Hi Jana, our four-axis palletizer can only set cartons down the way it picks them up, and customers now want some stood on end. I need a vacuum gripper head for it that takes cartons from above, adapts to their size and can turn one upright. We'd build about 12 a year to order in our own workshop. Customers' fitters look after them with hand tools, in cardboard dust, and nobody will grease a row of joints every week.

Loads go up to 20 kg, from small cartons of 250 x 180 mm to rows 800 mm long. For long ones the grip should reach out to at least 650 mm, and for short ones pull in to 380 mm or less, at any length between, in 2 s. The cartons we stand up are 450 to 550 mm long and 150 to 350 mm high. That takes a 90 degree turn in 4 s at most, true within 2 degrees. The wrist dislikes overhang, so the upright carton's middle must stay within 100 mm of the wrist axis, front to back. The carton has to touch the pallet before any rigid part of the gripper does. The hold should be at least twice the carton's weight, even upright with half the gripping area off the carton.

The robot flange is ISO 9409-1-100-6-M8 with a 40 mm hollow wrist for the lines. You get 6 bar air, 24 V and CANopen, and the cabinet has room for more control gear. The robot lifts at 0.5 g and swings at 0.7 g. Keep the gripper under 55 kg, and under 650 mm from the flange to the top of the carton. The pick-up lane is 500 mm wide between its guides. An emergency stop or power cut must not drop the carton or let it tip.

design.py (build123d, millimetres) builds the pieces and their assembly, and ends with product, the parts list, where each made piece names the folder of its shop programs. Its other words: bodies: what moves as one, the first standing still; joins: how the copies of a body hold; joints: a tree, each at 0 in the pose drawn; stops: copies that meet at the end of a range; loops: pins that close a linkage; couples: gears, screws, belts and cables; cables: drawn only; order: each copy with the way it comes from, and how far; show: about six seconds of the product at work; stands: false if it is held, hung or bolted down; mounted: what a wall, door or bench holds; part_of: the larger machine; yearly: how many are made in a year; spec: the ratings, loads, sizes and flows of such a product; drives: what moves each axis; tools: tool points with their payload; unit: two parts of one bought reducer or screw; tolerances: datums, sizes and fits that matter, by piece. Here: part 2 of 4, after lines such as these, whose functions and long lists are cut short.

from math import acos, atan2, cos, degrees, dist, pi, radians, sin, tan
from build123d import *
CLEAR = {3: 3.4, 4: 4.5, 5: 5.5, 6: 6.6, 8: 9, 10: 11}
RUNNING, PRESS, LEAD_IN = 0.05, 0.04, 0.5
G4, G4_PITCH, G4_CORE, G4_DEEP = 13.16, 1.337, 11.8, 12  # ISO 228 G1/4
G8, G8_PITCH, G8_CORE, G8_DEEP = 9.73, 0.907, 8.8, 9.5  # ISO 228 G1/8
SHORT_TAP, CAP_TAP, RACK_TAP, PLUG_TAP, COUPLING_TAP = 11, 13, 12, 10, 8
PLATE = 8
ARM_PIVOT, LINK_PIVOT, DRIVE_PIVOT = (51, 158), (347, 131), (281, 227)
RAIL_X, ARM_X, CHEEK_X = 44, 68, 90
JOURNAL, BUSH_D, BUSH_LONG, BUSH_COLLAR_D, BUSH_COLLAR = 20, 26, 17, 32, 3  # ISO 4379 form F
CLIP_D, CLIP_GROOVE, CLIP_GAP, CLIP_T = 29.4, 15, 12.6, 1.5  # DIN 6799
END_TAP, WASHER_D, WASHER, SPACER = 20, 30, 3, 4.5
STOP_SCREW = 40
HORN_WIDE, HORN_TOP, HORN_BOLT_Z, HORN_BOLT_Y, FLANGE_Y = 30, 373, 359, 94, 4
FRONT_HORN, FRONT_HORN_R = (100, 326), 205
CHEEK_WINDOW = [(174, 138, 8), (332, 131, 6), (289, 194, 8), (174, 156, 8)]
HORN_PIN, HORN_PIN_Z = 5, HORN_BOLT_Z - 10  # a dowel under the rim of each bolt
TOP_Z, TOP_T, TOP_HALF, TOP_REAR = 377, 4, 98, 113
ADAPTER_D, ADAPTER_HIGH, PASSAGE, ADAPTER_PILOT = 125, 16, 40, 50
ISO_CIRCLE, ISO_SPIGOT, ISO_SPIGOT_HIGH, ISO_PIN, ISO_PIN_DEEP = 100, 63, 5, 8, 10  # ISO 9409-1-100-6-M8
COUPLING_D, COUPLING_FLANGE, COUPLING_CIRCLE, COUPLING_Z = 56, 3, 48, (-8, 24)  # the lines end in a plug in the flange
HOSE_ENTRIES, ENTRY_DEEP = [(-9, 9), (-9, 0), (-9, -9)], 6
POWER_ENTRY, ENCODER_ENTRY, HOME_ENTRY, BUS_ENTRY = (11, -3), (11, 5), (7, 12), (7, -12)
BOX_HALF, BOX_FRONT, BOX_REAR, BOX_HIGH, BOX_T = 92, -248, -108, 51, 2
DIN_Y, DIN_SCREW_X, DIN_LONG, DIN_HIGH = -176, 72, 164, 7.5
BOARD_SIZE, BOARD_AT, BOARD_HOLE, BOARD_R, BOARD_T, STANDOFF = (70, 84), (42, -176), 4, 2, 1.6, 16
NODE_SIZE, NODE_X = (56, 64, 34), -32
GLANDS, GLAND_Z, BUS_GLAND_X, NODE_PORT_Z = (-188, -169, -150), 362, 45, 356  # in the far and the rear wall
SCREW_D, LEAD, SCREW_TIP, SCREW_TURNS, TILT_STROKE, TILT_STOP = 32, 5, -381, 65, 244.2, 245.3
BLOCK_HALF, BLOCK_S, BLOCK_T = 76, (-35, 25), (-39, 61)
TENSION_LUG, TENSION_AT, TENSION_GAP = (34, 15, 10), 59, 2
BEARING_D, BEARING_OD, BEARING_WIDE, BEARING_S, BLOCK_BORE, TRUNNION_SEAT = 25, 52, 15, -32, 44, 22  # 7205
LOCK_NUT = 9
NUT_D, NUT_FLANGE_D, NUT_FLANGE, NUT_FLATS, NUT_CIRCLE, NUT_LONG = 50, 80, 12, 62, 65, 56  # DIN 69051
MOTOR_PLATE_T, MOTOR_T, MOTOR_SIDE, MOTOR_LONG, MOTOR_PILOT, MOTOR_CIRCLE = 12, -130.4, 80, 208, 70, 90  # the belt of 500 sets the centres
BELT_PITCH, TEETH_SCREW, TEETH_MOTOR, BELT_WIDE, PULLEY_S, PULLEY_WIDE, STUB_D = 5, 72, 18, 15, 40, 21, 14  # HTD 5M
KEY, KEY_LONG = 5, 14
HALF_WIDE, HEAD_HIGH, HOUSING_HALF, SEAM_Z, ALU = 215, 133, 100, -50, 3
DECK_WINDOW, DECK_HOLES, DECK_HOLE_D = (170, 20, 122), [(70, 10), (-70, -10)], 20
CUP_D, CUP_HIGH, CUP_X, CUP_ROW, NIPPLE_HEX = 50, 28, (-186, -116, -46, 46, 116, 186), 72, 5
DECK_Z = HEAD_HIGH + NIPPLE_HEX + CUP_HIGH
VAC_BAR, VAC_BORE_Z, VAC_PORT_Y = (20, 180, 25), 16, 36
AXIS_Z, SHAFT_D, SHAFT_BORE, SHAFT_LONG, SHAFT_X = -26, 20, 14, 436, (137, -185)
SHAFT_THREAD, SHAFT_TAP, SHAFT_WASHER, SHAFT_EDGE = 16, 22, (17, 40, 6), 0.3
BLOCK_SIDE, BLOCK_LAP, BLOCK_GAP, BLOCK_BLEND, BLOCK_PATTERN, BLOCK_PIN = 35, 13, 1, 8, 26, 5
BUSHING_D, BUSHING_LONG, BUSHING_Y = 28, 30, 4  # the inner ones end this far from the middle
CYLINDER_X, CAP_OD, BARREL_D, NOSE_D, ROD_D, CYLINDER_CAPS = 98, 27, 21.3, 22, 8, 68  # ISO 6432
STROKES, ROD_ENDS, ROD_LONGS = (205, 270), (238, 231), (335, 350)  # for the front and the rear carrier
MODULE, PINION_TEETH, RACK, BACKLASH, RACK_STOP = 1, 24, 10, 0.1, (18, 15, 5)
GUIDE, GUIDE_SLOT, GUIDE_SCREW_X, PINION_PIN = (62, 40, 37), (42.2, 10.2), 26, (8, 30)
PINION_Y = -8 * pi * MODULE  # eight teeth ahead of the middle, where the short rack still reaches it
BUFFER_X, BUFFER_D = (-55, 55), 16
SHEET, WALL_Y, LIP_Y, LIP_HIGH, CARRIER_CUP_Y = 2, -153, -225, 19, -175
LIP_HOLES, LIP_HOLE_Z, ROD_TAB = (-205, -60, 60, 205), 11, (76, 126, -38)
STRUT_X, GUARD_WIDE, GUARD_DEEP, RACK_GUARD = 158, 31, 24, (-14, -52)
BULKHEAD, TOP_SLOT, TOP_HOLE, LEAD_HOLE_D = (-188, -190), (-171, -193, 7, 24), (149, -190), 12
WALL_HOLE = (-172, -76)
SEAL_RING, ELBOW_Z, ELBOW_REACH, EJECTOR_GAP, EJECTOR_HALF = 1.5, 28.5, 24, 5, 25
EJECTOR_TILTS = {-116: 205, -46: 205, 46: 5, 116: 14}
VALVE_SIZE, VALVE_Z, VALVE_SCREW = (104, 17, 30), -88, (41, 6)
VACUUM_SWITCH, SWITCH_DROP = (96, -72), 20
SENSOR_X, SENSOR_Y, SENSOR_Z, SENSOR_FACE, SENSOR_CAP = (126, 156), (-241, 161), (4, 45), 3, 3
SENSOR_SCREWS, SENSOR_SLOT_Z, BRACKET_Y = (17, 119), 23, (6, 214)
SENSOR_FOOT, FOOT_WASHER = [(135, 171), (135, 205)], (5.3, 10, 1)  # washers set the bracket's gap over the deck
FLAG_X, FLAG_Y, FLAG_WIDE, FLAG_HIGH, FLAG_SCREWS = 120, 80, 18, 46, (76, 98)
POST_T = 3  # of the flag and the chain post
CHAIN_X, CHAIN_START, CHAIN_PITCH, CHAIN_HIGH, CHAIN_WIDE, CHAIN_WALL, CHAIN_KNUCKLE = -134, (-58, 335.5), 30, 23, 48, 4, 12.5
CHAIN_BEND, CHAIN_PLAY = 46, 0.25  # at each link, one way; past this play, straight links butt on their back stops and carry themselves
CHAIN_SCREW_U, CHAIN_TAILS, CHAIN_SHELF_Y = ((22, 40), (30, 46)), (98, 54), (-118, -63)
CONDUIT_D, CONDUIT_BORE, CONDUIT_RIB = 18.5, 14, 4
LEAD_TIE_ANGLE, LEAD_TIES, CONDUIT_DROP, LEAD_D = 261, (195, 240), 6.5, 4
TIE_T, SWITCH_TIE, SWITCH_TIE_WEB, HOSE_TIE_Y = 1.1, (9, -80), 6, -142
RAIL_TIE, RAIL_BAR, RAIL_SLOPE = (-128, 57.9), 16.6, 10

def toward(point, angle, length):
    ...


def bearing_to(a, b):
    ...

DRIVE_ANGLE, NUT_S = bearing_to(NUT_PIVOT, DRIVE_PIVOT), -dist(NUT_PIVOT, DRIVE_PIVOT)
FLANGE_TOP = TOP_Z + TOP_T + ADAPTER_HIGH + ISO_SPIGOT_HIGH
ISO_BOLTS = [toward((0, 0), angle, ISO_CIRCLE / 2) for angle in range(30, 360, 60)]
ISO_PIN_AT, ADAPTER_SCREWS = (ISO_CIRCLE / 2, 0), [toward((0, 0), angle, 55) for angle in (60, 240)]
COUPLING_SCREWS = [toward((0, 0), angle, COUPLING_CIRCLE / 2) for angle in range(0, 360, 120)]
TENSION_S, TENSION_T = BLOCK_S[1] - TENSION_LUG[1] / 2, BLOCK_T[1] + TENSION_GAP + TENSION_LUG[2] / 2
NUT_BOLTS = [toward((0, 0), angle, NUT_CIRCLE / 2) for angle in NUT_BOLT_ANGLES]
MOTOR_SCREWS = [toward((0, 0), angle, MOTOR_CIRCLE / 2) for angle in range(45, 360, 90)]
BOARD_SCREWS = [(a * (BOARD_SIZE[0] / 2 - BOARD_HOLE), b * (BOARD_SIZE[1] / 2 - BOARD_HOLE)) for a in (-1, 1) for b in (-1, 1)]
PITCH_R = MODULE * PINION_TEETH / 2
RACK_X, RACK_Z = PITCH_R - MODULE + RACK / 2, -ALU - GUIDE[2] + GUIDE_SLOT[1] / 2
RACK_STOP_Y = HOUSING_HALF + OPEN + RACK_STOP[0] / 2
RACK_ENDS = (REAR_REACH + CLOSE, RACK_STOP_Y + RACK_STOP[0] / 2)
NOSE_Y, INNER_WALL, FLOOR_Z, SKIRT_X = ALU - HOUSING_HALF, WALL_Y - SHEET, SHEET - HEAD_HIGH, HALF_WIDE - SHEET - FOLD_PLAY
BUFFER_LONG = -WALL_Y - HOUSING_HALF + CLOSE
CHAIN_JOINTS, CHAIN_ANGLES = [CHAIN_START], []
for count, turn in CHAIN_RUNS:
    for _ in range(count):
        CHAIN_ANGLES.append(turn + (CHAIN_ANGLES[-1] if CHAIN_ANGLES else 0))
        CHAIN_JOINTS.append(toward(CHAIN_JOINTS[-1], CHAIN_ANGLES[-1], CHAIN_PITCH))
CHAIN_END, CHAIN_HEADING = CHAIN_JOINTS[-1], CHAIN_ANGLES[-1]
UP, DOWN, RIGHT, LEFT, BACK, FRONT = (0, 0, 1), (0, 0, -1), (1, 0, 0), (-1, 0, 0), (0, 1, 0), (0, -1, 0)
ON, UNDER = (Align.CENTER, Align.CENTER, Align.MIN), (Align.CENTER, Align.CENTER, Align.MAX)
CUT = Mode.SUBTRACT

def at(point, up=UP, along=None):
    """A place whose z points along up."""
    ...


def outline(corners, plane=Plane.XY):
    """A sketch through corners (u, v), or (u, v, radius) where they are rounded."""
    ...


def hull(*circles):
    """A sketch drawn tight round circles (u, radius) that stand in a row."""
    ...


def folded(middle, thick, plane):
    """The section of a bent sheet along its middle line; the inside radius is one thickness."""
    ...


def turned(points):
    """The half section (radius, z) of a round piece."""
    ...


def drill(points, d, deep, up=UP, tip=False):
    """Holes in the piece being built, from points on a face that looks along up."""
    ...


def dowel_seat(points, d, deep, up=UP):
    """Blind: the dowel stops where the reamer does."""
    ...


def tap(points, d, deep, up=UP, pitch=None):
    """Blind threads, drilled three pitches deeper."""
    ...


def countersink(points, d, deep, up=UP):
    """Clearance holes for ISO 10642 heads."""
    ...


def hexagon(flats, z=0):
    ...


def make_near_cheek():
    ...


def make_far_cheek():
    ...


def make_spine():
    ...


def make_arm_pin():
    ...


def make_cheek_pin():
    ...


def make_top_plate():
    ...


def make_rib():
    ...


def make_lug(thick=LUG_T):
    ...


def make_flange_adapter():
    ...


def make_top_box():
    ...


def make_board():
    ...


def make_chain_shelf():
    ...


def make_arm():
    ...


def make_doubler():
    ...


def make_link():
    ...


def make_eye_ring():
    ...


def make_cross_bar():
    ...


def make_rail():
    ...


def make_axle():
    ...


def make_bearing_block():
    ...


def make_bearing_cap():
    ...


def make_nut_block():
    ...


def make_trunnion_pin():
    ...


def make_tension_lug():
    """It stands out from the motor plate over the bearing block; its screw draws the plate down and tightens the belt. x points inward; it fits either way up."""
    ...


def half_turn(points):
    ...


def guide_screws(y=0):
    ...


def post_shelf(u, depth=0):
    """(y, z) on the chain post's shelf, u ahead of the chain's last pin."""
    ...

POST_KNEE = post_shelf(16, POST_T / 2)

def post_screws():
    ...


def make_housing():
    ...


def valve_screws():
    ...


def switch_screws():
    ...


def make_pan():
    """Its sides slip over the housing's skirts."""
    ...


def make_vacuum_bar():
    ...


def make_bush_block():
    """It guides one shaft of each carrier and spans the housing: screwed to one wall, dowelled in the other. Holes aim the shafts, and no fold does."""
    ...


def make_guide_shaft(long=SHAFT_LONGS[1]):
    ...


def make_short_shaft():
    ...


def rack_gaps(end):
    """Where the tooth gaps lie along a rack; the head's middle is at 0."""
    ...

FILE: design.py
def make_rack(end=RACK_ENDS[1]):
    """x = 0 is the pitch line, the teeth point to -x."""
    flank, half, back = tan(radians(20)), pi * MODULE / 4 + BACKLASH / 2, RACK - MODULE
    gap = [(-MODULE, -1), (1.25 * MODULE, -1), (1.25 * MODULE, 1), (-MODULE, 1)]
    teeth = [(x, y + side * (half - x * flank)) for y in rack_gaps(end) for x, side in gap]
    with BuildPart() as part:
        extrude(outline([(-MODULE, end), (back, end), (back, WALL_Y), (-MODULE, WALL_Y), *teeth]), RACK / 2, both=True)
        tap([(RACK / 2 - MODULE, WALL_Y, 0)], 5, RACK_TAP, FRONT)
        if end > RACK_STOP_Y:
            drill([(-MODULE, RACK_STOP_Y, 0)], 5, RACK, LEFT)
    return part.part


def make_short_rack():  # the pinion passes the other rack's stop on to it
    return make_rack(RACK_ENDS[0])


def make_rack_stop():
    with BuildPart() as part:
        with BuildSketch():
            RectangleRounded(*RACK_STOP[:2], 1.5)
            Circle(CLEAR[5] / 2, mode=CUT)
        extrude(amount=RACK_STOP[2])
    return part.part


def make_pinion():
    base, root, tip = PITCH_R * cos(radians(20)), PITCH_R - 1.25 * MODULE, PITCH_R + MODULE
    involute = lambda r: degrees(tan(acos(min(base / r, 1))) - acos(min(base / r, 1)))
    half = lambda r: degrees((pi * MODULE / 4 - BACKLASH / 2) / PITCH_R) + involute(PITCH_R) - involute(r)
    radii = [base + (tip - base) * k / 4 for k in range(5)]
    with BuildPart() as part:
        with BuildSketch() as tooth:
            with BuildLine():
                flanks = [[toward((0, 0), side * half(r), r) for r in radii] for side in (-1, 1)]
                for points in flanks:
                    Spline(*points)
                Line(flanks[0][-1], flanks[1][-1])
                Polyline(flanks[1][0], toward((0, 0), half(base), root - 1), toward((0, 0), -half(base), root - 1), flanks[0][0])
            make_face()
        with BuildSketch():
            Circle(root)
            with PolarLocations(0, PINION_TEETH):
                add(tooth.sketch)
            Circle((PINION_PIN[0] + RUNNING) / 2, mode=CUT)
        extrude(amount=RACK)
    return part.part


def make_rack_guide():
    """z = 0 is its open side."""
    with BuildPart() as part:
        Box(*GUIDE, align=ON)
        Box(GUIDE_SLOT[0], GUIDE[1], GUIDE_SLOT[1], align=ON, mode=CUT)
        dowel_seat([(0, 0, GUIDE_SLOT[1])], PINION_PIN[0], PINION_PIN[1] - GUIDE_SLOT[1], DOWN)
        tap([(*p, GUIDE[2]) for p in guide_screws()], 5, SHORT_TAP)
        tap([(*p, 0) for p in guide_screws()], 5, SHORT_TAP, DOWN)
    return part.part


def make_guide_cover():
    with BuildPart() as part:
        with BuildSketch():
            RectangleRounded(GUIDE[0] + 4, GUIDE[1], 3)
            with Locations(*guide_screws()):
                Circle(CLEAR[5] / 2, mode=CUT)
        extrude(amount=SHEET)
    return part.part


def make_carrier():
    mid = SHEET / 2
    section = [(LIP_Y + mid, -LIP_HIGH), (LIP_Y + mid, -mid), (WALL_Y - mid, -mid), (WALL_Y - mid, mid - HEAD_HIGH), (LIP_Y + mid, mid - HEAD_HIGH),
               (LIP_Y + mid, LIP_HIGH - HEAD_HIGH)]
    x0, x1, low = ROD_TAB
    wall, lip = lambda points: [(x, WALL_Y, z) for x, z in points], lambda points: [(x, LIP_Y + SHEET, z) for x, z in points]
    with BuildPart() as part:
        extrude(folded(section, SHEET, Plane.YZ), HALF_WIDE, both=True)
        extrude(outline([(x0, -LIP_HIGH), (x0, low, 3), (x1, low, 3), (x1, -LIP_HIGH)], Plane.XZ.offset(-LIP_Y - SHEET)), SHEET)
        # lips: the rod, what passes from the other carrier, and spare holes for a cover
        drill(lip([(CYLINDER_X, AXIS_Z)]), CLEAR[8], SHEET, BACK)
        drill(lip([(-x, AXIS_Z) for x in SHAFT_X]), SHAFT_D + 4, SHEET, BACK)
        drill(lip([(-CYLINDER_X, AXIS_Z)]), CAP_OD + 4, SHEET, BACK)
        drill(lip([(x, z) for x in LIP_HOLES for z in (-LIP_HOLE_Z, LIP_HOLE_Z - HEAD_HIGH)]), CLEAR[4], SHEET, BACK)
        # wall
        drill(wall([(x, AXIS_Z) for x in SHAFT_X]), SHAFT_THREAD + 0.5, SHEET, BACK)
        drill(wall([(-x, AXIS_Z) for x in SHAFT_X]), SHAFT_D + 6, SHEET, BACK)
        drill(wall([(RACK_X, RACK_Z)]), CLEAR[5], SHEET, BACK)
        drill(wall([WALL_HOLE]), LEAD_HOLE_D, SHEET, BACK)
        drill(wall([(CYLINDER_X, AXIS_Z)]), 16, SHEET, BACK)
        drill(wall(valve_screws()), CLEAR[4], SHEET, BACK)
        drill(wall(switch_screws()), CLEAR[3], SHEET, BACK)
        with BuildSketch(Plane.XZ.offset(-WALL_Y)):
            with Locations((-CYLINDER_X, AXIS_Z)):
                Circle(CAP_OD / 2 + 2)
                with Locations((0, -20)):
                    RectangleRounded(19, 34, 4)
            with Locations((RACK_GUARD[0] + 2, RACK_Z)):
                RectangleRounded(26, 19, 2)
        extrude(amount=SHEET, mode=CUT)
        # flanges
        drill([(x, CARRIER_CUP_Y, SHEET - HEAD_HIGH) for x in CUP_X], 13.5, SHEET)
        drill([(*BULKHEAD, 0)], 14.3, SHEET)
        drill([(*TOP_HOLE, 0)], LEAD_HOLE_D, SHEET)
        drill([(*p, 0) for p in half_turn(SENSOR_FOOT)], CLEAR[5], SHEET)
        with Locations((*TOP_SLOT[:2], 0)):
            Box(*TOP_SLOT[2:], SHEET, align=UNDER, mode=CUT)
    return part.part


def make_strut():
    wall, lip, floor, top = WALL_Y - SHEET, LIP_Y + 2 * SHEET, SHEET - HEAD_HIGH, -SHEET
    with BuildPart() as part:
        extrude(outline([(lip, floor), (wall - 3, floor), (wall, floor + 3), (wall, top - 3), (wall - 3, top), (wall - 28, top), (lip, floor + LIP_HIGH)]), SHEET)
        extrude(outline([(lip + 14, floor + 13, 3), (wall - 8, floor + 13, 3), (wall - 8, top - 22, 3), (wall - 16, top - 22, 3)]), SHEET, mode=CUT)
    return part.part


def make_guard():
    """The channel in which a shaft or rack of the other carrier passes."""
    half = (GUARD_WIDE - SHEET) / 2
    with BuildPart() as part:
        extrude(folded([(-half, GUARD_DEEP), (-half, SHEET / 2), (half, SHEET / 2), (half, GUARD_DEEP)], SHEET, Plane.XZ), WALL_Y - LIP_Y - 3 * SHEET)
    return part.part


def make_rod_plate():
    with BuildPart() as part:
        extrude(outline([(-17, -11, 2), (17, -11, 2), (17, 17, 14), (-17, 17, 14)]), SHEET)
        drill([(0, 0, SHEET)], CLEAR[8], SHEET)
    return part.part


def make_sensor_bracket():
    """An angle: its lower leg runs on under the sensor, and bears a knock at the far end."""
    x, (y0, y1), floor, root, top = SENSOR_X[1], BRACKET_Y, FOOT_WASHER[2] + SHEET / 2, 5 * SHEET, SENSOR_Z[1] - 3
    with BuildPart() as part:
        extrude(folded([(SENSOR_X[0], floor), (x + SHEET / 2, floor), (x + SHEET / 2, root)], SHEET, Plane.XZ.offset(-y1)), y1 - y0)
        extrude(outline([(y0, root), (y1, root), (y1, SENSOR_SLOT_Z, 6), (y1 - 32, top, 10), (y0, top, 4)], Plane.YZ.offset(x)), SHEET)
        drill([(x + SHEET, y, SENSOR_SLOT_Z) for y in SENSOR_SCREWS], CLEAR[5], SHEET, RIGHT)
        drill([(*p, floor + SHEET / 2) for p in SENSOR_FOOT], CLEAR[5], SHEET)
    return part.part


def make_flag():
    mid = POST_T / 2
    section = [(FLAG_SCREWS[0] - 8, mid), (FLAG_X - mid, mid), (FLAG_X - mid, FLAG_HIGH - mid), (FLAG_X - 14, FLAG_HIGH - mid)]
    with BuildPart() as part:
        extrude(folded(section, POST_T, Plane.XZ), FLAG_WIDE / 2, both=True)
        drill([(x, 0, POST_T) for x in FLAG_SCREWS], CLEAR[4], POST_T)
    return part.part


def make_chain_post():
    """Its shelf slopes, and aims the chain's lower run."""
    mid, y = POST_T / 2, POST_KNEE[0]
    with BuildPart() as part:
        extrude(folded([(y + 26, mid), (y, mid), POST_KNEE, post_shelf(CHAIN_TAILS[1] + 2, mid)], POST_T, Plane.YZ), CHAIN_WIDE / 2, both=True)
        drill([(x - CHAIN_X, v, POST_T) for x, v in post_screws()], CLEAR[5], POST_T)
        drill([(0, *post_shelf(u)) for u in CHAIN_SCREW_U[1]], CLEAR[5], POST_T, (0, *toward((0, 0), CHAIN_HEADING - 90, 1)))
    return part.part


# ---------------------------------------------------------------- standard parts

HEADS = {"ISO4762": {3: (5.5, 3, 2.5), 4: (7, 4, 3), 5: (8.5, 5, 4), 6: (10, 6, 5), 8: (13, 8, 6)},  # across, high, key
         "DIN7984": {5: (8.5, 3.5, 3), 16: (24, 9, 12)},
         "ISO7380": {4: (7.6, 2.2, 2.5), 5: (9.5, 2.75, 3), 8: (14, 4.4, 5)},
         "ISO7045": {3: (5.6, 2.4, 1.6), 4: (8, 3.1, 2)}}
HEXES = {4: (7, 2.8, 3.2), 5: (8, 3.5, 4.7), 6: (10, 4, 5.2), 8: (13, 5.3, 6.8), 10: (15, 6.4, 8.4)}  # flats, bolt head, nut
FLANGE_BOLTS = {6: (14, 6.6), 8: (18, 8.1), 10: (22, 9.2)}  # DIN 6921: flange, height


def shank(d, long):
    return [(0, -long), (d / 2 - 0.12 * min(d, 5), -long), (d / 2, 0.12 * min(d, 5) - long), (d / 2, 0)]


def make_screw(standard, d, long):
    across, high, key = HEADS[standard][d]
    crown = [(across / 2, 0.9 * high), (across / 2 - 0.1 * high, high)] if standard in ("ISO4762", "DIN7984") else [(across / 2, 0.2 * high),
            (0.4 * across, 0.65 * high), (0.26 * across, high)]
    with BuildPart() as part:
        revolve(turned(shank(d, long) + [(across / 2, 0), *crown, (0, high)]), Axis.Z)
        extrude(hexagon(key, high), -0.55 * high, mode=CUT)
    return part.part


def make_countersunk(d, long):
    with BuildPart() as part:
        revolve(turned(shank(d, long)[:-1] + [(d / 2, -0.62 * d), (1.12 * d, 0), (0, 0)]), Axis.Z)
        extrude(hexagon(0.6 * d), -0.4 * d, mode=CUT)
    return part.part


def make_bolt(d, long):
    with BuildPart() as part:
        revolve(turned(shank(d, long) + [(0, 0)]), Axis.Z)
        extrude(hexagon(HEXES[d][0]), HEXES[d][1])
    return part.part


def make_flange_bolt(d, long):
    flange, high = FLANGE_BOLTS[d]
    with BuildPart() as part:
        revolve(turned(shank(d, long) + [(flange / 2, 0), (flange / 2, 0.15 * high), (d / 2 + 1, 0.36 * high), (0, 0.36 * high)]), Axis.Z)
        extrude(hexagon(HEXES[d][0]), high)
        drill([(0, 0, high)], 1.1 * d, 0.7)
    return part.part


def make_nut(d, flats=None, high=None):
    with BuildPart() as part:
        extrude(hexagon(flats or HEXES[d][0]), high or HEXES[d][2])
        drill([(0, 0, 0)], d, high or HEXES[d][2], DOWN)
    return part.part


def make_ring(bore, outside, high):
    with BuildPart() as part:
        Cylinder(outside / 2, high, align=ON)
        drill([(0, 0, high)], bore, high)
    return part.part


def make_round(*section):
    with BuildPart() as part:
        revolve(turned(section), Axis.Z)
    return part.part


def make_dowel(d, long):
    return make_round((0, 0), (0.4 * d, 0), (d / 2, 0.1 * d), (d / 2, long - 0.1 * d), (0.4 * d, long), (0, long))


def make_bush():
    """z = 0 is under its collar."""
    bore, tight, collar = JOURNAL / 2, (BUSH_D + PRESS) / 2, BUSH_COLLAR_D / 2
    return make_round((bore + 1, -BUSH_COLLAR), (collar, -BUSH_COLLAR), (collar, 0), (tight, 0), (tight, BUSH_LONG - 1), (tight - 0.4, BUSH_LONG), (bore + 0.5, BUSH_LONG),
                      (bore, BUSH_LONG - 0.5), (bore, 1 - BUSH_COLLAR))


def make_clip():
    """Its gap looks along x."""
    with BuildPart() as part:
        Cylinder(CLIP_D / 2, CLIP_T, align=ON)
        drill([(0, 0, CLIP_T)], CLIP_GROOVE, CLIP_T)
        extrude(outline([(x, side * y) for side in (1, -1) for x, y in ((0, CLIP_GAP / 2), (6, CLIP_GAP / 2), (CLIP_D / 2, CLIP_GAP / 2 + 3))[::side]]), CLIP_T, mode=CUT)
    return part.part


def make_plug():
    with BuildPart() as part:
        revolve(turned(shank(10, 8) + [(0, 0)]), Axis.Z)
        extrude(hexagon(5), -3, mode=CUT)
    return part.part


def make_key():
    with BuildPart() as part:
        with BuildSketch():
            SlotOverall(KEY_LONG, KEY)
        extrude(amount=KEY)
    return part.part


def make_slot_nut():
    with BuildPart() as part:
        Box(14, 9, 4, align=UNDER)
        drill([(0, 0, 0)], 5, 4)
    return part.part


# ---------------------------------------------------------------- bought units of the tilt drive

def pulley_r(teeth):
    return teeth * BELT_PITCH / (2 * pi) - 0.57


def keyed_stub():
    """The shaft end that carries a pulley, on the piece being built along z."""
    with Locations((0, 0, PULLEY_S)):
        Cylinder(STUB_D / 2, PULLEY_WIDE - 1, align=ON)
    with BuildSketch(Plane.YZ.offset(STUB_D / 2 - 3)) as keyway:  # DIN 6885
        with Locations((0, PULLEY_S + PULLEY_WIDE / 2 - 0.5)):
            SlotOverall(KEY_LONG, KEY, rotation=90)
    extrude(keyway.sketch, KEY, mode=CUT)
    tap([(0, 0, PULLEY_S + PULLEY_WIDE - 1)], 5, 12)


def make_ball_screw():
    """Along z, which is s. One turn of the groove is cut, and repeated."""
    radius, shoulder = SCREW_D / 2 - 0.1, BEARING_S + 2 * BEARING_WIDE
    with BuildPart() as groove:
        with BuildSketch(Plane.XZ):
            with Locations((radius + 0.3, 0)):
                Circle(1.8)
        sweep(path=Helix(LEAD, LEAD, radius + 0.3, mode=Mode.PRIVATE), is_frenet=True)
    with BuildPart() as turn:
        Cylinder(radius, LEAD, align=ON, rotation=(0, 0, 90))
        for k in (-1, 0, 1):
            with Locations((0, 0, k * LEAD)):
                add(groove.part, mode=CUT)
    foot, *flanks, crown = turn.faces().sort_by(Axis.Z)
    skin = [Pos(0, 0, SCREW_TIP + k * LEAD) * face for k in range(SCREW_TURNS) for face in flanks]
    thread = Solid(Shell([Pos(0, 0, SCREW_TIP) * foot, *skin, Pos(0, 0, SCREW_TIP + (SCREW_TURNS - 1) * LEAD) * crown]))
    start = SCREW_TIP + SCREW_TURNS * LEAD
    with BuildPart() as end:
        revolve(turned([(0, start), (SCREW_D / 2, start), (SCREW_D / 2, BEARING_S), (BEARING_D / 2, BEARING_S), (BEARING_D / 2, shoulder + LOCK_NUT + 2),
                        (10, shoulder + LOCK_NUT + 2), (10, PULLEY_S), (0, PULLEY_S)]), Axis.Z)
        keyed_stub()
    with BuildPart() as part:
        add(thread)
        add(end.part, clean=False)
        with Locations((0, 0, SCREW_TIP)):  # centre hole
            Cone(2.5, 0.5, 4, align=ON, mode=CUT)
    return part.part


def make_ball_nut():
    with BuildPart() as part:
        Cylinder(NUT_FLANGE_D / 2, NUT_FLANGE, align=ON)
        Box(NUT_FLANGE_D, NUT_FLATS, NUT_FLANGE, align=ON, mode=Mode.INTERSECT)
        with Locations((0, 0, NUT_FLANGE + 1)):  # the wiper stands a little proud
            Cylinder(20, NUT_LONG + 1, align=UNDER)
        with Locations((0, 0, NUT_FLANGE)):
            Cylinder((NUT_D - RUNNING) / 2, NUT_LONG, align=UNDER)
        drill([(0, 0, NUT_FLANGE + 1)], SCREW_D, NUT_LONG + 1)
        drill([(*p, NUT_FLANGE) for p in NUT_BOLTS], CLEAR[8], NUT_FLANGE)
    return part.part


def make_lock_nut():
    with BuildPart() as part:
        revolve(turned([(BEARING_D / 2, 0), (16, 0), (19, 1.7), (19, LOCK_NUT), (BEARING_D / 2, LOCK_NUT)]), Axis.Z)
        with PolarLocations(19, 4):
            Box(4, 5, LOCK_NUT, align=ON, mode=CUT)
    return part.part


def make_pulley(teeth, flanged=False):
    radius, rim = pulley_r(teeth), (PULLEY_WIDE - BELT_WIDE) / 2 - 1
    with BuildPart() as part:
        with BuildSketch():
            Circle(radius)
            with PolarLocations(radius - 0.6, teeth):
                Circle(1.55, mode=CUT)
        extrude(amount=PULLEY_WIDE)
        if flanged:  # only the small one, so that the belt slips on over the large one
            with Locations((0, 0, 0), (0, 0, PULLEY_WIDE - rim)):
                Cylinder(radius + 3, rim, align=ON)
        else:  # a web between hub and rim
            revolve(turned([(16, 8), (radius - 8, 8), (radius - 8, PULLEY_WIDE), (16, PULLEY_WIDE)]), Axis.Z, mode=CUT)
        drill([(0, 0, PULLEY_WIDE)], STUB_D, PULLEY_WIDE)
        with Locations((STUB_D / 2 - 0.2, 0, 0)):
            Box(KEY, KEY, PULLEY_WIDE, align=ON, mode=CUT)
    return part.part


def make_belt():  # its teeth are left out
    wheels = ((0, pulley_r(TEETH_SCREW)), (-MOTOR_T, pulley_r(TEETH_MOTOR)))
    with BuildPart() as part:
        extrude(hull(*[(u, r + 1.7) for u, r in wheels]), BELT_WIDE)
        extrude(hull(*wheels), BELT_WIDE, mode=CUT)
    return part.part


MOTOR_PLUGS, PLUG_LONG, PLUG_T = [(12, -134), (12, -164)], 24, MOTOR_SIDE / 2 + 14  # (x, s) of the power and encoder plugs


def make_motor():
    """Along z, which is s; its sockets are on the side -y."""
    face, half = BLOCK_S[1], MOTOR_SIDE / 2
    corners = lambda cut, size: [(a * (size - cut * k), b * (size - cut * (1 - k))) for a, b,
                                 ks in ((1, 1, (0, 1)), (-1, 1, (1, 0)), (-1, -1, (0, 1)), (1, -1, (1, 0))) for k in ks]
    with BuildPart() as part:
        extrude(outline(corners(3, half), Plane.XY.offset(face)), -10)
        with BuildSketch(Plane.XY.offset(face)):
            Rectangle(MOTOR_SIDE, MOTOR_SIDE)
            with PolarLocations(MOTOR_CIRCLE / 2 + 8, 4, 45):  # grooves to the screws
                SlotCenterToCenter(16, 11, mode=CUT)
        extrude(amount=40 - MOTOR_LONG)
        extrude(outline(corners(19, half - 4), Plane.XY.offset(face)), -MOTOR_LONG)  # brake and encoder cover
        with Locations((0, 0, face)):
            Cylinder(MOTOR_PILOT / 2, 3, align=ON)
        for x, s in MOTOR_PLUGS:
            with Locations((x, 0, s)):
                Box(20, PLUG_T + 10, 20, align=(Align.CENTER, Align.MAX, Align.CENTER))
            with Locations(at((x, -PLUG_T, s), LEFT)):
                Cylinder(9, PLUG_LONG, align=ON)
        drill([(0, 0, face + 3)], 17.2, 33)
        drill([(*p, face) for p in MOTOR_SCREWS], CLEAR[5], 10)
    return part.part


def make_motor_shaft():
    with BuildPart() as part:
        with Locations((0, 0, PULLEY_S)):
            Cylinder(8.55, PULLEY_S - BLOCK_S[1] + 29.9, align=UNDER)
        keyed_stub()
    return part.part


def make_home_switch():
    """M8 barrel from its sensing face up, with the collar for the elbow plug on it."""
    with BuildPart() as part:
        revolve(turned([(0, 0), (3.4, 0), (3.4, 5), (4, 5), (4, 44), (5, 44), (5, 52), (0, 52)]), Axis.Z)
    return part.part


def make_switch_plug():
    with BuildPart() as part:
        Cylinder(5, 12, align=ON)
        fillet(part.edges().sort_by(Axis.Z)[-1], 3)
        with Locations(at((0, 0, 7), LEFT)):
            Cone(4.5, 3, 20, align=ON)
    return part.part


# ---------------------------------------------------------------- bought units of the head

def make_cup():
    """z = 0 is its neck, where the nipple's hexagon bears."""
    lip, high = CUP_D / 2, CUP_HIGH
    outside = [(5, 0), (11, 0), (12, -2), (18.5, -5), (19, -7), (14, -11), (14, -12), (20, -15), (20.5, -17), (16, -20.5), (lip - 1, 2.5 - high), (lip, -high)]
    inside = [(lip - 1.5, -high), (13.5, -21.5), (18, -16), (11.5, -12), (16.5, -6.3), (10, -4), (5, -4)]
    with BuildPart() as part:
        revolve(turned(outside + inside), Axis.Z)
        with BuildPart(mode=Mode.PRIVATE) as rib:
            extrude(turned([(17, -21.6), (17.5, -20.2), (lip - 0.6, 3.2 - high), (lip - 1.2, 2 - high)]), 0.6, both=True)
        with PolarLocations(0, 16):
            add(rib.part)
    return part.part


def make_nipple():
    """z = 0 bears under the sheet."""
    with BuildPart() as part:
        revolve(turned([(0, 11), (G4 / 2 - 0.7, 11), (G4 / 2, 10.3), (G4 / 2, 0), (5, 0), (5, -NIPPLE_HEX - 4), (8, -NIPPLE_HEX - 4), (8, -NIPPLE_HEX - 5.5),
                        (0, -NIPPLE_HEX - 5.5)]), Axis.Z)
        extrude(hexagon(17), -NIPPLE_HEX)
        drill([(0, 0, 11)], 6, 30)
    return part.part


def make_elbow_socket():
    with BuildPart() as part:
        extrude(hexagon(17), 13)
        drill([(0, 0, 0)], G4, 10, DOWN)
        drill([(0, 0, 13)], 8, 3)
    return part.part


def push_in(foot, level):
    """The swivel of a push-in elbow on the piece being built: up from foot, then out along x at that level."""
    with Locations((0, 0, foot)):
        Cylinder(6.5, level - foot, align=ON)
    with Locations((0, 0, level)):
        Sphere(6.4, rotation=(0, 45, 90))
    for start, end, radius in ((0, ELBOW_REACH, 5.2), (9, ELBOW_REACH - 3, 6.2), (ELBOW_REACH - 1.5, ELBOW_REACH, 6.2)):  # neck, collet, release ring
        with Locations(at((start, 0, level), RIGHT)):
            Cylinder(radius, end - start, align=ON)
    drill([(ELBOW_REACH, 0, level)], 6, 12, RIGHT)
    drill([(ELBOW_REACH, 0, level)], 3.6, ELBOW_REACH, RIGHT)
    drill([(0, 0, level + 2.2)], 4.4, 60)


def make_cup_elbow():
    with BuildPart() as part:
        with Locations((0, 0, 10)):
            Cylinder(4, 3, align=ON)
        push_in(13, ELBOW_Z)
    return part.part


def make_elbow(level=15, d=G8, long=6, flats=13):
    with BuildPart() as part:
        Cylinder(d / 2, long, align=UNDER)
        extrude(hexagon(flats), 5)
        push_in(5, level)
        if d > G8:  # a bulkhead takes a tube at its foot too
            drill([(0, 0, -long)], 6, 10, DOWN)
    return part.part


def make_ejector():
    """Its stub points along +y into an elbow, air comes in at -x and leaves at +x."""
    half = EJECTOR_HALF
    with BuildPart() as part:
        extrude(outline([(-half, -8), (6, -8), (half, -6), (half, 6), (6, 8), (-half, 8)], Plane.XZ), 16)
        with Locations((-17, -8, 0), (-6, -8, 0)):
            Cylinder(4, 20)
        with Locations(at((0, 0, 0), BACK)):
            Cylinder(3, EJECTOR_GAP + 12, align=ON)
        with Locations(at((-half, -8, 0), LEFT)):
            Cylinder(5.5, 3, align=ON)
        drill([(-half - 3, -8, 0)], 6, 10, LEFT)
        drill([(half, -8, 0)], 7, 20, RIGHT)
        drill([(half, -8, 0)], 2, 2 * half, RIGHT)  # nozzle
        drill([(0, EJECTOR_GAP + 12, 0)], 3.6, EJECTOR_GAP + 21, BACK)
        for way in (UP, DOWN):
            drill([(x, -8, 10 * way[2]) for x in (-17, -6)], 4, 5, way)
    return part.part


# ports of a valve block as (x, z), the way they look: two outlets for each of its three valves, then the supply
VALVE_PORTS = [((-8, 0), DOWN), ((8, 0), DOWN), ((52, 7), RIGHT), ((-52, 7), LEFT), ((40, 30), UP), ((-40, 30), UP), ((-52, 23), LEFT)]
VALVE_SOCKETS = [(0, 14), (26, 22)]  # for its own lead and the vacuum switch's


def make_valve_block():
    """z = 0 is its underside, y = 0 its back; three valves stand on it."""
    wide, deep, high = VALVE_SIZE
    with BuildPart() as part:
        Box(*VALVE_SIZE, align=(Align.CENTER, Align.MAX, Align.MIN))
        with Locations(*[(x, -deep / 2, high) for x in (7, 17, 27)]):
            Box(9.6, deep - 2, 14, align=ON)
        for (x, z), way in VALVE_PORTS:
            drill([(x, -deep / 2, z)], G8, 6.5, way)
        drill([(x, 0, z - VALVE_Z) for x, z in valve_screws()], CLEAR[4], deep, BACK)
        drill([(x, -deep, z) for x, z in VALVE_SOCKETS], 4.2, 4, FRONT)
    return part.part


def make_vacuum_switch():
    with BuildPart() as part:
        Box(20, 14, 28, align=(Align.CENTER, Align.MAX, Align.MIN))
        with Locations(at((0, -14, 8), FRONT)):
            Cylinder(4.5, 5, align=ON)
        drill([(0, -19, 8)], 4, 7, FRONT)
        drill([(0, -14, 20)], 4.2, 4, FRONT)
        drill([(0, 0, z - VACUUM_SWITCH[1]) for _, z in switch_screws()], 3, 8, BACK)
    return part.part


def cylinder_ports(stroke):
    return -11, 11 - CYLINDER_CAPS - stroke


def make_cylinder(stroke):
    """z = 0 is the shoulder behind the nose; the ports are on the side +x."""
    cap, barrel, rear = CAP_OD / 2, BARREL_D / 2, -CYLINDER_CAPS - stroke
    with BuildPart() as part:
        revolve(turned([(0, 20), (NOSE_D / 2, 20), (NOSE_D / 2, 0), (cap, 0), (cap, -20), (barrel, -23), (barrel, rear + 23), (cap, rear + 20), (cap, rear),
                        (0, rear)]), Axis.Z)
        with Locations((0, 0, rear)):
            Cylinder(NOSE_D / 2, 22, align=UNDER)
        with Locations((0, 13, rear - 2), (0, -13, rear - 2)):
            Box(NOSE_D, 10, 20, align=UNDER, mode=CUT)
        drill([(0, 8, rear - 10)], 8, 16, BACK)
        with Locations(*[(cap, 0, z) for z in cylinder_ports(stroke)]):
            Box(2, CAP_OD, 18, mode=CUT)
        drill([(cap - 1, 0, z) for z in cylinder_ports(stroke)], G8, 7, RIGHT)
        drill([(0, 0, 20)], ROD_D + RUNNING, -rear - 20)
    return part.part


def make_piston_rod(long):
    return make_round(*shank(ROD_D, long)[:-1], (ROD_D / 2, -0.7), (ROD_D / 2 - 0.7, 0), (0, 0))


def make_buffer():
    return make_round(*shank(5, 10), (BUFFER_D / 2, 0), (BUFFER_D / 2, BUFFER_LONG - 1), (BUFFER_D / 2 - 1, BUFFER_LONG), (0, BUFFER_LONG))


def sensor_slot():
    x, z = SENSOR_X[1], SENSOR_SLOT_Z
    half = [(x, 3), (x - 2, 3), (x - 2, 4.7), (x - 6.5, 4.7), (x - 8.5, 3)]
    return [(u, z + v) for u, v in half] + [(u, z - v) for u, v in half[::-1]]


def sensor_corners(radius, x0=SENSOR_X[0]):
    (_, x1), (z0, z1) = SENSOR_X, SENSOR_Z
    return [(x0, z0, radius), (x1, z0, radius), (x1, z1, radius), (x0, z1, radius)]


def make_sensor_profile():
    plane = Plane.XZ.offset(-SENSOR_Y[1])
    with BuildPart() as part:
        extrude(outline(sensor_corners(1.5), plane), SENSOR_Y[1] - SENSOR_Y[0])
        extrude(outline(sensor_slot(), plane), SENSOR_Y[1] - SENSOR_Y[0], mode=CUT)
    return part.part


def make_sensor_face():
    with BuildPart() as part:
        with Locations((SENSOR_X[0], SENSOR_Y[0], SENSOR_Z[0] + 1)):
            Box(SENSOR_FACE, SENSOR_Y[1] - SENSOR_Y[0] - 1, SENSOR_Z[1] - SENSOR_Z[0] - 2, align=(Align.MAX, Align.MIN, Align.MIN))
    return part.part


def make_sensor_cap(rear=False):
    x0, y, way = SENSOR_X[0] - SENSOR_FACE, SENSOR_Y[rear], BACK if rear else FRONT
    outer, plane = y + way[1] * SENSOR_CAP, Plane.XZ.offset(-y)
    with BuildPart() as part:
        extrude(outline(sensor_corners(3, x0), plane), SENSOR_CAP, dir=way)
        extrude(outline([(SENSOR_X[1] - 8, SENSOR_SLOT_Z - 4), (SENSOR_X[1] - 2, SENSOR_SLOT_Z - 7), (SENSOR_X[1] - 2, SENSOR_SLOT_Z + 7),
                         (SENSOR_X[1] - 8, SENSOR_SLOT_Z + 4)], plane), SENSOR_CAP, dir=way, mode=CUT)
        with Locations(at((SENSOR_X[0] + 12, outer, SENSOR_Z[0] + 10 + 10 * rear), way)):
            Cylinder(7 if rear else 3, 36 if rear else 0.6, align=ON)  # M12 plug, or its blank
    return part.part


def make_cap_screw_head():
    return make_round((0, 0), (2.7, 0), (2.7, 0.7), (1.4, 1.7), (0, 1.7))


def make_splitter():
    """Three feeds come in at the front, four tubes leave at the rear and on top."""
    with BuildPart() as part:
        Box(42, 22, 26, align=ON)
        with Locations(*[at((x, 0, 16), BACK) for x in (-14, 0, 14)]):
            Cylinder(6.5, 32)
        drill([(x, -16, 16) for x in (-14, 0, 14)], 8, 10, FRONT)
        drill([(x, 16, 16) for x in (-14, 0, 14)], 6, 10, BACK)
        drill([(-14, 0, 26)], 6, 6)
        drill([(x, 0, 0) for x in (-14, 14)], 4, 8, DOWN)
    return part.part


SPREAD_PORTS = (-24, -12, 0, 12, 24)


def make_spread_valve():
    with BuildPart() as part:
        Box(20, 60, 26, align=ON)
        with Locations((0, 0, 4)):  # solenoids
            Box(16, 104, 20, align=ON)
        with Locations(*[(0, y, 26) for y in SPREAD_PORTS]):
            Cylinder(5.5, 6, align=ON)
        drill([(0, y, 32) for y in SPREAD_PORTS], 6, 10)
        drill([(0, y, 0) for y in (-24, 24)], 4, 8, DOWN)
    return part.part


JUNCTION_PORTS = [(x, y) for x in (8, -8) for y in (-27, -9, 9, 27)]


def make_junction():
    with BuildPart() as part:
        Box(34, 96, 18, align=ON)
        fillet(part.edges().filter_by(Axis.Z), 3)
        with Locations(*[(*p, 18) for p in JUNCTION_PORTS]):
            Cylinder(6, 8, align=ON)
        drill([(0, y, 0) for y in (-40, 40)], 4, 8, DOWN)
    return part.part


def make_grommet(bore, hole, sheet):
    inner, r = bore / 2, hole / 2
    return make_round((inner, 1.5), (r + 2, 1.5), (r + 2, 0), (r, 0), (r, -sheet), (r + 0.8, -sheet), (r, -sheet - 2), (inner, -sheet - 2))

def make_line_coupling():
    """z = 0 is under its flange. The lines come in from below, and its plug, with a groove for the key, stands up in the robot's hollow wrist."""
    (low, top), body, rim = COUPLING_Z, PASSAGE / 2 - 0.1, COUPLING_D / 2 - 0.1
    with BuildPart() as part:
        revolve(turned([(0, low), (body - 1, low), (body, low + 1), (body, 0), (rim, 0), (rim, COUPLING_FLANGE), (body - 1, COUPLING_FLANGE), (body - 1, top - 1),
                        (body - 2, top), (0, top)]), Axis.Z)
        with Locations((0, body - 1, COUPLING_FLANGE)):
            Box(4, 3, top - COUPLING_FLANGE, align=ON, mode=CUT)
        for d, points in ((8, HOSE_ENTRIES), (7, [POWER_ENTRY]), (6, [BUS_ENTRY]), (5, [ENCODER_ENTRY]), (4, [HOME_ENTRY])):
            drill([(*p, low) for p in points], d, ENTRY_DEEP, DOWN)
            drill([(*p, top) for p in points], d, 2 * ENTRY_DEEP)
        countersink([(*p, COUPLING_FLANGE) for p in COUPLING_SCREWS], 3, COUPLING_FLANGE)
    return part.part


def make_gland():
    return make_round((3.3, -8), (6, -8), (6, 0), (8.4, 0), (8.4, 3.5), (6, 3.5), (6, 5.5), (8.4, 5.5), (8.4, 16), (6, 22), (3.3, 22))


def make_din_rail():  # EN 60715, 35 x 7.5
    half = [(13.5, 0), (13.5, DIN_HIGH - 1), (17.5, DIN_HIGH - 1), (17.5, DIN_HIGH), (12.5, DIN_HIGH), (12.5, 1)]
    with BuildPart() as part:
        extrude(outline(half + [(-y, z) for y, z in half[::-1]], Plane.YZ), DIN_LONG / 2, both=True)
        drill([(side * DIN_SCREW_X, 0, 1) for side in (1, -1)], 6.2, 1)
    return part.part


def make_node():
    wide, long, high = NODE_SIZE
    with BuildPart() as part:
        Box(wide, long, high - 8, align=ON)
        Box(wide, long - 26, high, align=ON)
        for side in (1, -1):  # the catches on the rail
            extrude(outline([(side * y, z) for y, z in ((17.5, 0), (20, 0), (20, -3), (16.9, -1.6), (16.9, -1), (17.5, -1))], Plane.YZ), wide / 2, both=True)
        drill([(x, side * (long / 2 - 6), high - 8) for x in range(-21, 22, 6) for side in (1, -1)], 3, 6)
        drill([(-wide / 2, y - DIN_Y, NODE_PORT_Z - TOP_Z + BOX_HIGH - BOX_T - DIN_HIGH) for y in GLANDS], 4.2, 4, LEFT)
    return part.part


# ---------------------------------------------------------------- energy chain, conduit and ties

def chain_ear(u, outer):
    """One pair of ears on the link being built: outer ones have holes and the back stops, inner ones pins."""
    half, leaf, way = CHAIN_WIDE / 2, CHAIN_WALL / 2 - 0.1, -1 if outer else 1
    for side in (1, -1):
        with Locations((u, 0, side * (half - leaf / 2 if outer else half - CHAIN_WALL + leaf / 2))):
            Cylinder(CHAIN_HIGH / 2, leaf)
            with Locations((way * 7, 0, 0)):
                Box(14, CHAIN_HIGH, leaf)
            if outer:
                Box(CHAIN_KNUCKLE - CHAIN_PLAY, CHAIN_HIGH / 2, leaf, align=(Align.MIN, Align.MIN, Align.CENTER))
        with Locations((u, 0, side * (half - CHAIN_WALL / 2))):
            Cylinder(3.1 if outer else 3, CHAIN_WALL, mode=CUT if outer else Mode.ADD)


def chain_frame(start, end):
    with Locations(((start + end) / 2, 0, 0)):
        Box(end - start, CHAIN_HIGH, CHAIN_WIDE)
        Box(end - start, CHAIN_HIGH - 4, CHAIN_WIDE - 2 * CHAIN_WALL, mode=CUT)


def make_chain_link():
    with BuildPart() as part:
        chain_ear(0, False)
        chain_ear(CHAIN_PITCH, True)
        chain_frame(CHAIN_KNUCKLE, CHAIN_PITCH - CHAIN_KNUCKLE)
        with Locations((CHAIN_PITCH / 2, CHAIN_HIGH / 2 - 1, 0), (CHAIN_PITCH / 2, 1 - CHAIN_HIGH / 2, 0)):
            Box(14, 2, CHAIN_WIDE - 2 * CHAIN_WALL - 0.4)
    return part.part


def make_chain_end(fixed=True):
    """Its floor is screwed down; the side walls run on as a trough."""
    way, long = (-1, CHAIN_TAILS[0]) if fixed else (1, CHAIN_TAILS[1])
    with BuildPart() as part:
        chain_ear(0, fixed)
        chain_frame(*sorted((way * CHAIN_KNUCKLE, way * long)))
        with Locations((way * (long + CHAIN_KNUCKLE) / 2, -way * 2, 0)):
            Box(long - CHAIN_KNUCKLE, CHAIN_HIGH, CHAIN_WIDE - 2 * CHAIN_WALL, mode=CUT)
        drill([(way * u, way * CHAIN_HIGH / 2, 0) for u in CHAIN_SCREW_U[not fixed]], CLEAR[5], 2, (0, way, 0))
    return part.part


CONDUIT_X, CONDUIT_R = CHEEK_X + PLATE + TIE_T + CONDUIT_D / 2, FRONT_HORN_R - HORN_WIDE / 2
BAR_SLOPE = bearing_to(CHEEK_WINDOW[0], CHEEK_WINDOW[1])
BAR_POINTS = [(y, CHEEK_WINDOW[0][1] + (y - CHEEK_WINDOW[0][0]) * tan(radians(BAR_SLOPE)) - CONDUIT_DROP) for y in LEAD_TIES]
CONDUIT_WAY = [(74, -16, 362), (92, -40, 360), (CONDUIT_X + 1, -66, 341), (CONDUIT_X + 0.3, -82, 317),
               *[(CONDUIT_X, *toward(FRONT_HORN, angle, CONDUIT_R)) for angle in (188, 191, 194, 204, 214, 224, 233, 238, 250, 261, 267)], (CONDUIT_X, 140, 133.5),
               *[(CONDUIT_X, *toward(p, BAR_SLOPE, step)) for p in BAR_POINTS for step in (-4, 4)],
               (CONDUIT_X + 0.5, 261, 135), (100, 278, 145), (82, 284, 152), (65, 275, 155), (58, 256, 154), (57, 242, 153)]


def conduit_planes(step):
    """Across the conduit, about step apart."""
    path = Edge.make_spline([Vector(p) for p in CONDUIT_WAY])
    count = 2 * round(path.length / step / 2)
    planes, across = [], Vector(UP)
    for k in range(count + 1):
        way = path.tangent_at(k / count)
        across = across - way * across.dot(way)
        planes.append(Plane(path.position_at(k / count), x_dir=across, z_dir=way))
    return planes


def make_conduit():
    planes = conduit_planes(CONDUIT_RIB / 2)
    outside = [Wire.make_circle(CONDUIT_D / 2 - 0.05 - 1.3 * (k % 2), plane) for k, plane in enumerate(planes)]
    inside = [Wire.make_circle(CONDUIT_BORE / 2, plane) for plane in planes[:-1:4] + planes[-1:]]
    walls = [face for rings in (outside, inside) for face in Solid.make_loft(rings, ruled=True).faces() if face.geom_type != GeomType.PLANE]
    with BuildPart() as part:
        add(Solid(Shell(walls + [Face(outside[k], [inside[k]]) for k in (0, -1)])), clean=False)
    return part.part


def make_tie(wide, offset=0, back=0, half=2):
    """Round a bar of the cheek, with its spine where it has one, and the conduit on it. x runs across the plate from its inner face."""
    with BuildPart() as part:
        for grow, mode in ((1.3, Mode.ADD), (0.1, CUT)):
            radius, centre = CONDUIT_D / 2 + grow, (CONDUIT_X - CHEEK_X, offset)
            corners = [(PLATE + grow, side * (wide / 2 + grow)) for side in (1, -1)]
            touch = [toward(centre, bearing_to(centre, c) - side * degrees(acos(radius / dist(centre, c))), radius) for side, c in zip((1, -1), corners)]
            extrude(outline([(-back - grow, wide / 2 + grow), corners[0], touch[0], touch[1], corners[1], (-back - grow, -wide / 2 - grow)]), half, both=True, mode=mode)
            with Locations(centre):
                Cylinder(radius, 2 * half, mode=mode)
        with Locations((centre[0] + CONDUIT_D / 2 + 3, offset, 0)):
            Box(4, 6, 2 * half + 2)
    return part.part


def make_loop_tie(*circles):
    """Round lines (u, radius) that lie side by side along x; its head is on the last."""
    with BuildPart() as part:
        for grow, mode in ((TIE_T, Mode.ADD), (0.05, CUT)):
            extrude(hull(*[(u, radius + grow) for u, radius in circles]), 1.25, both=True, mode=mode)
        with Locations((sum(circles[-1]) + 2.3, 0, 0)):
            Box(3.5, 4.5, 4.5)
    return part.part


def make_rail_tie():
    """Round the top bar of the far rail and the lead beside it."""
    with BuildPart() as part:
        for grow, mode in ((TIE_T, Mode.ADD), (0.1, CUT)):
            half, x = RAIL_BAR / 2 + grow, PLATE + grow
            extrude(outline([(-grow, half), (-grow, -half), (PLATE + 1, -half - 7, 1), (x + 5, -half - 7, 2), (x + 5, -half, 2), (x, half)]), 1.5, both=True, mode=mode)
        with Locations((PLATE / 2, RAIL_BAR / 2 + 2.5, 0)):
            Box(5, 4, 5)
    return part.part


# ---------------------------------------------------------------- places

HEAD = Location((0, 0, DECK_Z))
DRIVE = HEAD * Location((0, *DRIVE_PIVOT), (DRIVE_ANGLE, 0, 0))
CARRIERS = [HEAD, HEAD * Rot(0, 0, 180)]
SIDES = (1, -1)


def side_view(x, point=(0, 0), angle=0):
    """A flat piece stood upright at x, its own x axis at that angle above y."""
    return HEAD * at((x, *point), RIGHT, (0, cos(radians(angle)), sin(radians(angle))))


def pair(x, point=(0, 0), angle=0, thick=PLATE):
    return [side_view(x, point, angle), side_view(-x - thick, point, angle)]


def ends(x, point, outward=1):
    """On both sides of a pivot, looking outward or inward."""
    return [HEAD * at((side * x, *point), (side * outward, 0, 0)) for side in SIDES]


def each(frames, places):
    return [frame * place for frame in frames for place in places]


def rearward(s, t=0):
    return DRIVE * at((0, s, t), BACK, RIGHT)


def forward(s, x=0, t=0):
    return DRIVE * at((x, s, t), FRONT, RIGHT)


CUP_SEATS = each(CARRIERS, [Pos(x, CARRIER_CUP_Y, -HEAD_HIGH) for x in CUP_X]) + [HEAD * Pos(x, y, -HEAD_HIGH) for x in CUP_X for y in (-CUP_ROW, 0, CUP_ROW)]
CUP_ELBOWS = [at((x, CARRIER_CUP_Y, FLOOR_Z + SEAL_RING), UP, FRONT if x in EJECTOR_TILTS else (-x, 0, 0)) for x in CUP_X]
BAR_ELBOWS = [at((x, VAC_PORT_Y, FLOOR_Z + VAC_BAR[2]), UP, (-x, 0, 0)) for x in CUP_X]
PLUGGED = Rot(0, 0, 90)
CUP_EJECTORS = [elbow * Pos(ELBOW_REACH + EJECTOR_GAP, 0, ELBOW_Z) * PLUGGED * Rot(0, EJECTOR_TILTS.get(x, 90), 0) for x, elbow in zip(CUP_X, CUP_ELBOWS)]
BAR_EJECTORS = [elbow * Pos(ELBOW_REACH + EJECTOR_GAP, 0, 15) * PLUGGED * Rot(0, 180 * (x > 0), 0) for x, elbow in zip(CUP_X, BAR_ELBOWS)]
VALVES = [frame * Pos(0, INNER_WALL, VALVE_Z) for frame in CARRIERS] + [HEAD * Location((0, SHEET - HOUSING_HALF, VALVE_Z), (0, 0, 180))]
SWITCHES = [valve * Pos(VACUUM_SWITCH[0], 0, VACUUM_SWITCH[1] - VALVE_Z - drop) for valve, drop in zip(VALVES, (0, 0, SWITCH_DROP))]
VALVE_ELBOWS = [[valve * at((x, -VALVE_SIZE[1] / 2, z), way, DOWN if k == 3 and n < 2 else FRONT) for k, ((x, z), way) in enumerate(VALVE_PORTS)] for n,
                valve in enumerate(VALVES)]
CYLINDERS = each(CARRIERS, [at((CYLINDER_X, NOSE_Y, AXIS_Z), FRONT, DOWN)])
CYLINDER_ELBOWS = [p * at((CAP_OD / 2 - 1, 0, z), RIGHT, way) for p, stroke in zip(CYLINDERS, STROKES) for z, way in zip(cylinder_ports(stroke), (DOWN, UP))]
BULKHEADS = [CARRIERS[0] * Location((*BULKHEAD, 0), (0, 0, 190)), CARRIERS[1] * Location((*BULKHEAD, 0), (0, 0, -55))]
BUSHING_SEATS = each(CARRIERS, [at((x, y, AXIS_Z), way, RIGHT) for x, y, way in (
    (SHAFT_X[0], -BUSHING_Y - BUSHING_LONG, BACK), (SHAFT_X[0], NOSE_Y, BACK), (-SHAFT_X[1], BUSHING_Y + BUSHING_LONG, FRONT), (-SHAFT_X[1], -NOSE_Y - BLOCK_GAP, FRONT))])
SHAFT_SEATS = each(CARRIERS, [at((x, INNER_WALL, AXIS_Z), FRONT) for x in SHAFT_X])
GUARD_SEATS = [(-x, AXIS_Z - 18) for x in SHAFT_X] + [RACK_GUARD]
RACK_STOP_SEAT, GUIDE_SEAT = CARRIERS[1] * at((PITCH_R - MODULE, RACK_STOP_Y, RACK_Z), LEFT, BACK), HEAD * Pos(0, PINION_Y, -ALU - GUIDE[2])
TENSION_LUGS = [DRIVE * Location((side * TENSION_AT, TENSION_S, TENSION_T), (0, 90 + 90 * side, 0)) for side in SIDES]
COUPLING = HEAD * Pos(0, FLANGE_Y, FLANGE_TOP - COUPLING_FLANGE)
PULLEYS = [rearward(0), rearward(0, MOTOR_T)]
BOX_FLOOR = TOP_Z - BOX_HIGH
STANDOFFS = [HEAD * Pos(BOARD_AT[0] + x, BOARD_AT[1] + y, BOX_FLOOR) for x, y in BOARD_SCREWS]
GLAND_SEATS = [HEAD * at((-BOX_HALF, y, GLAND_Z), LEFT, UP) for y in GLANDS] + [HEAD * at((BUS_GLAND_X, BOX_REAR, GLAND_Z), BACK, UP)]
CHAIN_LINKS = [side_view(CHAIN_X, point, angle) for point, angle in zip(CHAIN_JOINTS, CHAIN_ANGLES)]
CHAIN_ENDS = [side_view(CHAIN_X, CHAIN_START), side_view(CHAIN_X, CHAIN_END, CHAIN_HEADING)]
CHAIN_SEATS = [end * at((way * u, way * CHAIN_HIGH / 2, 0), (0, -way, 0), RIGHT) for end, way, places in zip(CHAIN_ENDS, (-1, 1), CHAIN_SCREW_U) for u in places]
LOOP_Z = toward(CHAIN_END, CHAIN_HEADING, CHAIN_TAILS[1] + 8)[1]
HOSE_X, LEAD_X = [CHAIN_X - 15.4 + 8.8 * k for k in range(3)], [CHAIN_X + 8.8 + 4.4 * k for k in range(3)]
LEAD_TIE_SEATS = [(toward(FRONT_HORN, LEAD_TIE_ANGLE, CONDUIT_R), LEAD_TIE_ANGLE - 90), *[(p, BAR_SLOPE + 180) for p in BAR_POINTS]]
LEAD_LIFT = (CONDUIT_D + LEAD_D) / 2
SENSOR_HEADS = [HEAD * at((x, y + way[1] * SENSOR_CAP, z), way) for y, way in zip(SENSOR_Y, (FRONT, BACK))
                for x in (SENSOR_X[0] + 0.5, SENSOR_X[1] - 3.5) for z in (SENSOR_Z[0] + 3.5, SENSOR_Z[1] - 3.5)]
FLIP = Rot(180, 0, 0)


def along_bar(point, angle, x=CHEEK_X):
    return HEAD * at((x, *point), (0, cos(radians(angle)), sin(radians(angle))), RIGHT)


if __name__ == "__main__":
    near_cheek, far_cheek, arm_pin, cheek_pin = make_near_cheek(), make_far_cheek(), make_arm_pin(), make_cheek_pin()
    spine, tension_lug, short_shaft, clip, spacer = make_spine(), make_tension_lug(), make_short_shaft(), make_clip(), make_ring(JOURNAL + 0.2, WASHER_D, SPACER)
    top_plate, rib, lug, adapter, top_box, board, shelf = make_top_plate(), make_rib(), make_lug(), make_flange_adapter(), make_top_box(), make_board(), make_chain_shelf()
    arm, doubler, link, eye_ring, bush, cross_bar, rail, axle = make_arm(), make_doubler(), make_link(), make_eye_ring(), make_bush(), make_cross_bar(), make_rail(), make_axle()
    bearing_block, bearing_cap, nut_block, trunnion = make_bearing_block(), make_bearing_cap(), make_nut_block(), make_trunnion_pin()
    housing, pan, vacuum_bar, bush_block, shaft = make_housing(), make_pan(), make_vacuum_bar(), make_bush_block(), make_guide_shaft()
    carrier, strut, guard, rod_plate, rack, rack_stop = make_carrier(), make_strut(), make_guard(), make_rod_plate(), make_rack(), make_rack_stop()
    cup, nipple, socket, cup_elbow, elbow, ejector = make_cup(), make_nipple(), make_elbow_socket(), make_cup_elbow(), make_elbow(), make_ejector()
    valve_block, vacuum_switch, buffer, dowel = make_valve_block(), make_vacuum_switch(), make_buffer(), make_dowel(HORN_PIN, 16)
    bulkhead, chain_link, horn_tie = make_elbow(22, 14, 14, 17), make_chain_link(), make_tie(HORN_WIDE)
    lead_tie, hose_tie = make_loop_tie((0, CONDUIT_D / 2), (LEAD_LIFT, LEAD_D / 2)), make_loop_tie((0, 4))
    inner_ring, outer_ring = make_ring(BEARING_D, 38, BEARING_WIDE), make_ring(38.1, BEARING_OD, BEARING_WIDE)
    bushing, seal_ring = make_ring(SHAFT_D + 0.02, BUSHING_D + 0.03, BUSHING_LONG), make_ring(13.3, 19, SEAL_RING)
    pivot_washer, pulley_washer, foot_washer = make_ring(8.4, WASHER_D, WASHER), make_ring(5.3, 20, 1.5), make_ring(*FOOT_WASHER)
    nut4, nut5, nut6, thin_nut8 = make_nut(4), make_nut(5), make_nut(6), make_nut(8, 13, 4)
    nose_nut, bulkhead_nut, gland_nut = make_nut(NOSE_D, 32, 11), make_nut(14, 17, 4), make_nut(12, 15, 4)
    clinch_nut, standoff = make_round((3, -0.9), (4.35, -0.9), (4.35, 0), (5.5, 0), (5.5, 4), (3, 4)), make_ring(3, 4.2, STANDOFF)
    cap = {size: make_screw("ISO4762", *size) for size in ((4, 12), (4, 20), (4, 25), (5, 10), (5, 12), (5, 16), (5, 20), (6, 20))}
    button = {size: make_screw("ISO7380", *size) for size in ((4, 10), (5, 10), (5, 12), (5, 16), (8, 30))}
    pan_head = {size: make_screw("ISO7045", *size) for size in ((3, 8), (4, 6), (4, 8))}
    sunk = {size: make_countersunk(*size) for size in ((3, 8), (5, 20))}
    bolt = {size: make_bolt(*size) for size in ((6, STOP_SCREW), (8, 30))}
    flange_bolt = {size: make_flange_bolt(*size) for size in ((6, 12), (6, 16), (8, 20), (8, 70), (10, 20))}
    key, plug, slot_nut, gland, screw_head = make_key(), make_plug(), make_slot_nut(), make_gland(), make_cap_screw_head()
    grommet, lead_grommet = make_grommet(16, DECK_HOLE_D, ALU), make_grommet(6, LEAD_HOLE_D, SHEET)
    shaft_washer, shaft_screw = make_ring(*SHAFT_WASHER), make_screw("DIN7984", SHAFT_THREAD, 25)
    outer = ARM_X + PLATE
    assembly = Compound(children=[
        HEAD * Pos(0, FLANGE_Y, TOP_Z + TOP_T) * adapter,  # Flange adapter-1
        HEAD * Pos(ISO_PIN_AT[0], FLANGE_Y + ISO_PIN_AT[1], TOP_Z + TOP_T + ADAPTER_HIGH - ISO_PIN_DEEP) * make_dowel(ISO_PIN, 16),  # Flange dowel-1
        COUPLING * make_line_coupling(),  # Line coupling-1
        *[COUPLING * Pos(*p, COUPLING_FLANGE) * sunk[3, 8] for p in COUPLING_SCREWS],  # Coupling screw
        HEAD * Pos(0, 0, TOP_Z) * top_plate,  # Top plate-1
        *[HEAD * at((x, FLANGE_Y + y, TOP_Z), DOWN) * button[8, 30] for x, y in ISO_BOLTS],  # Robot screw
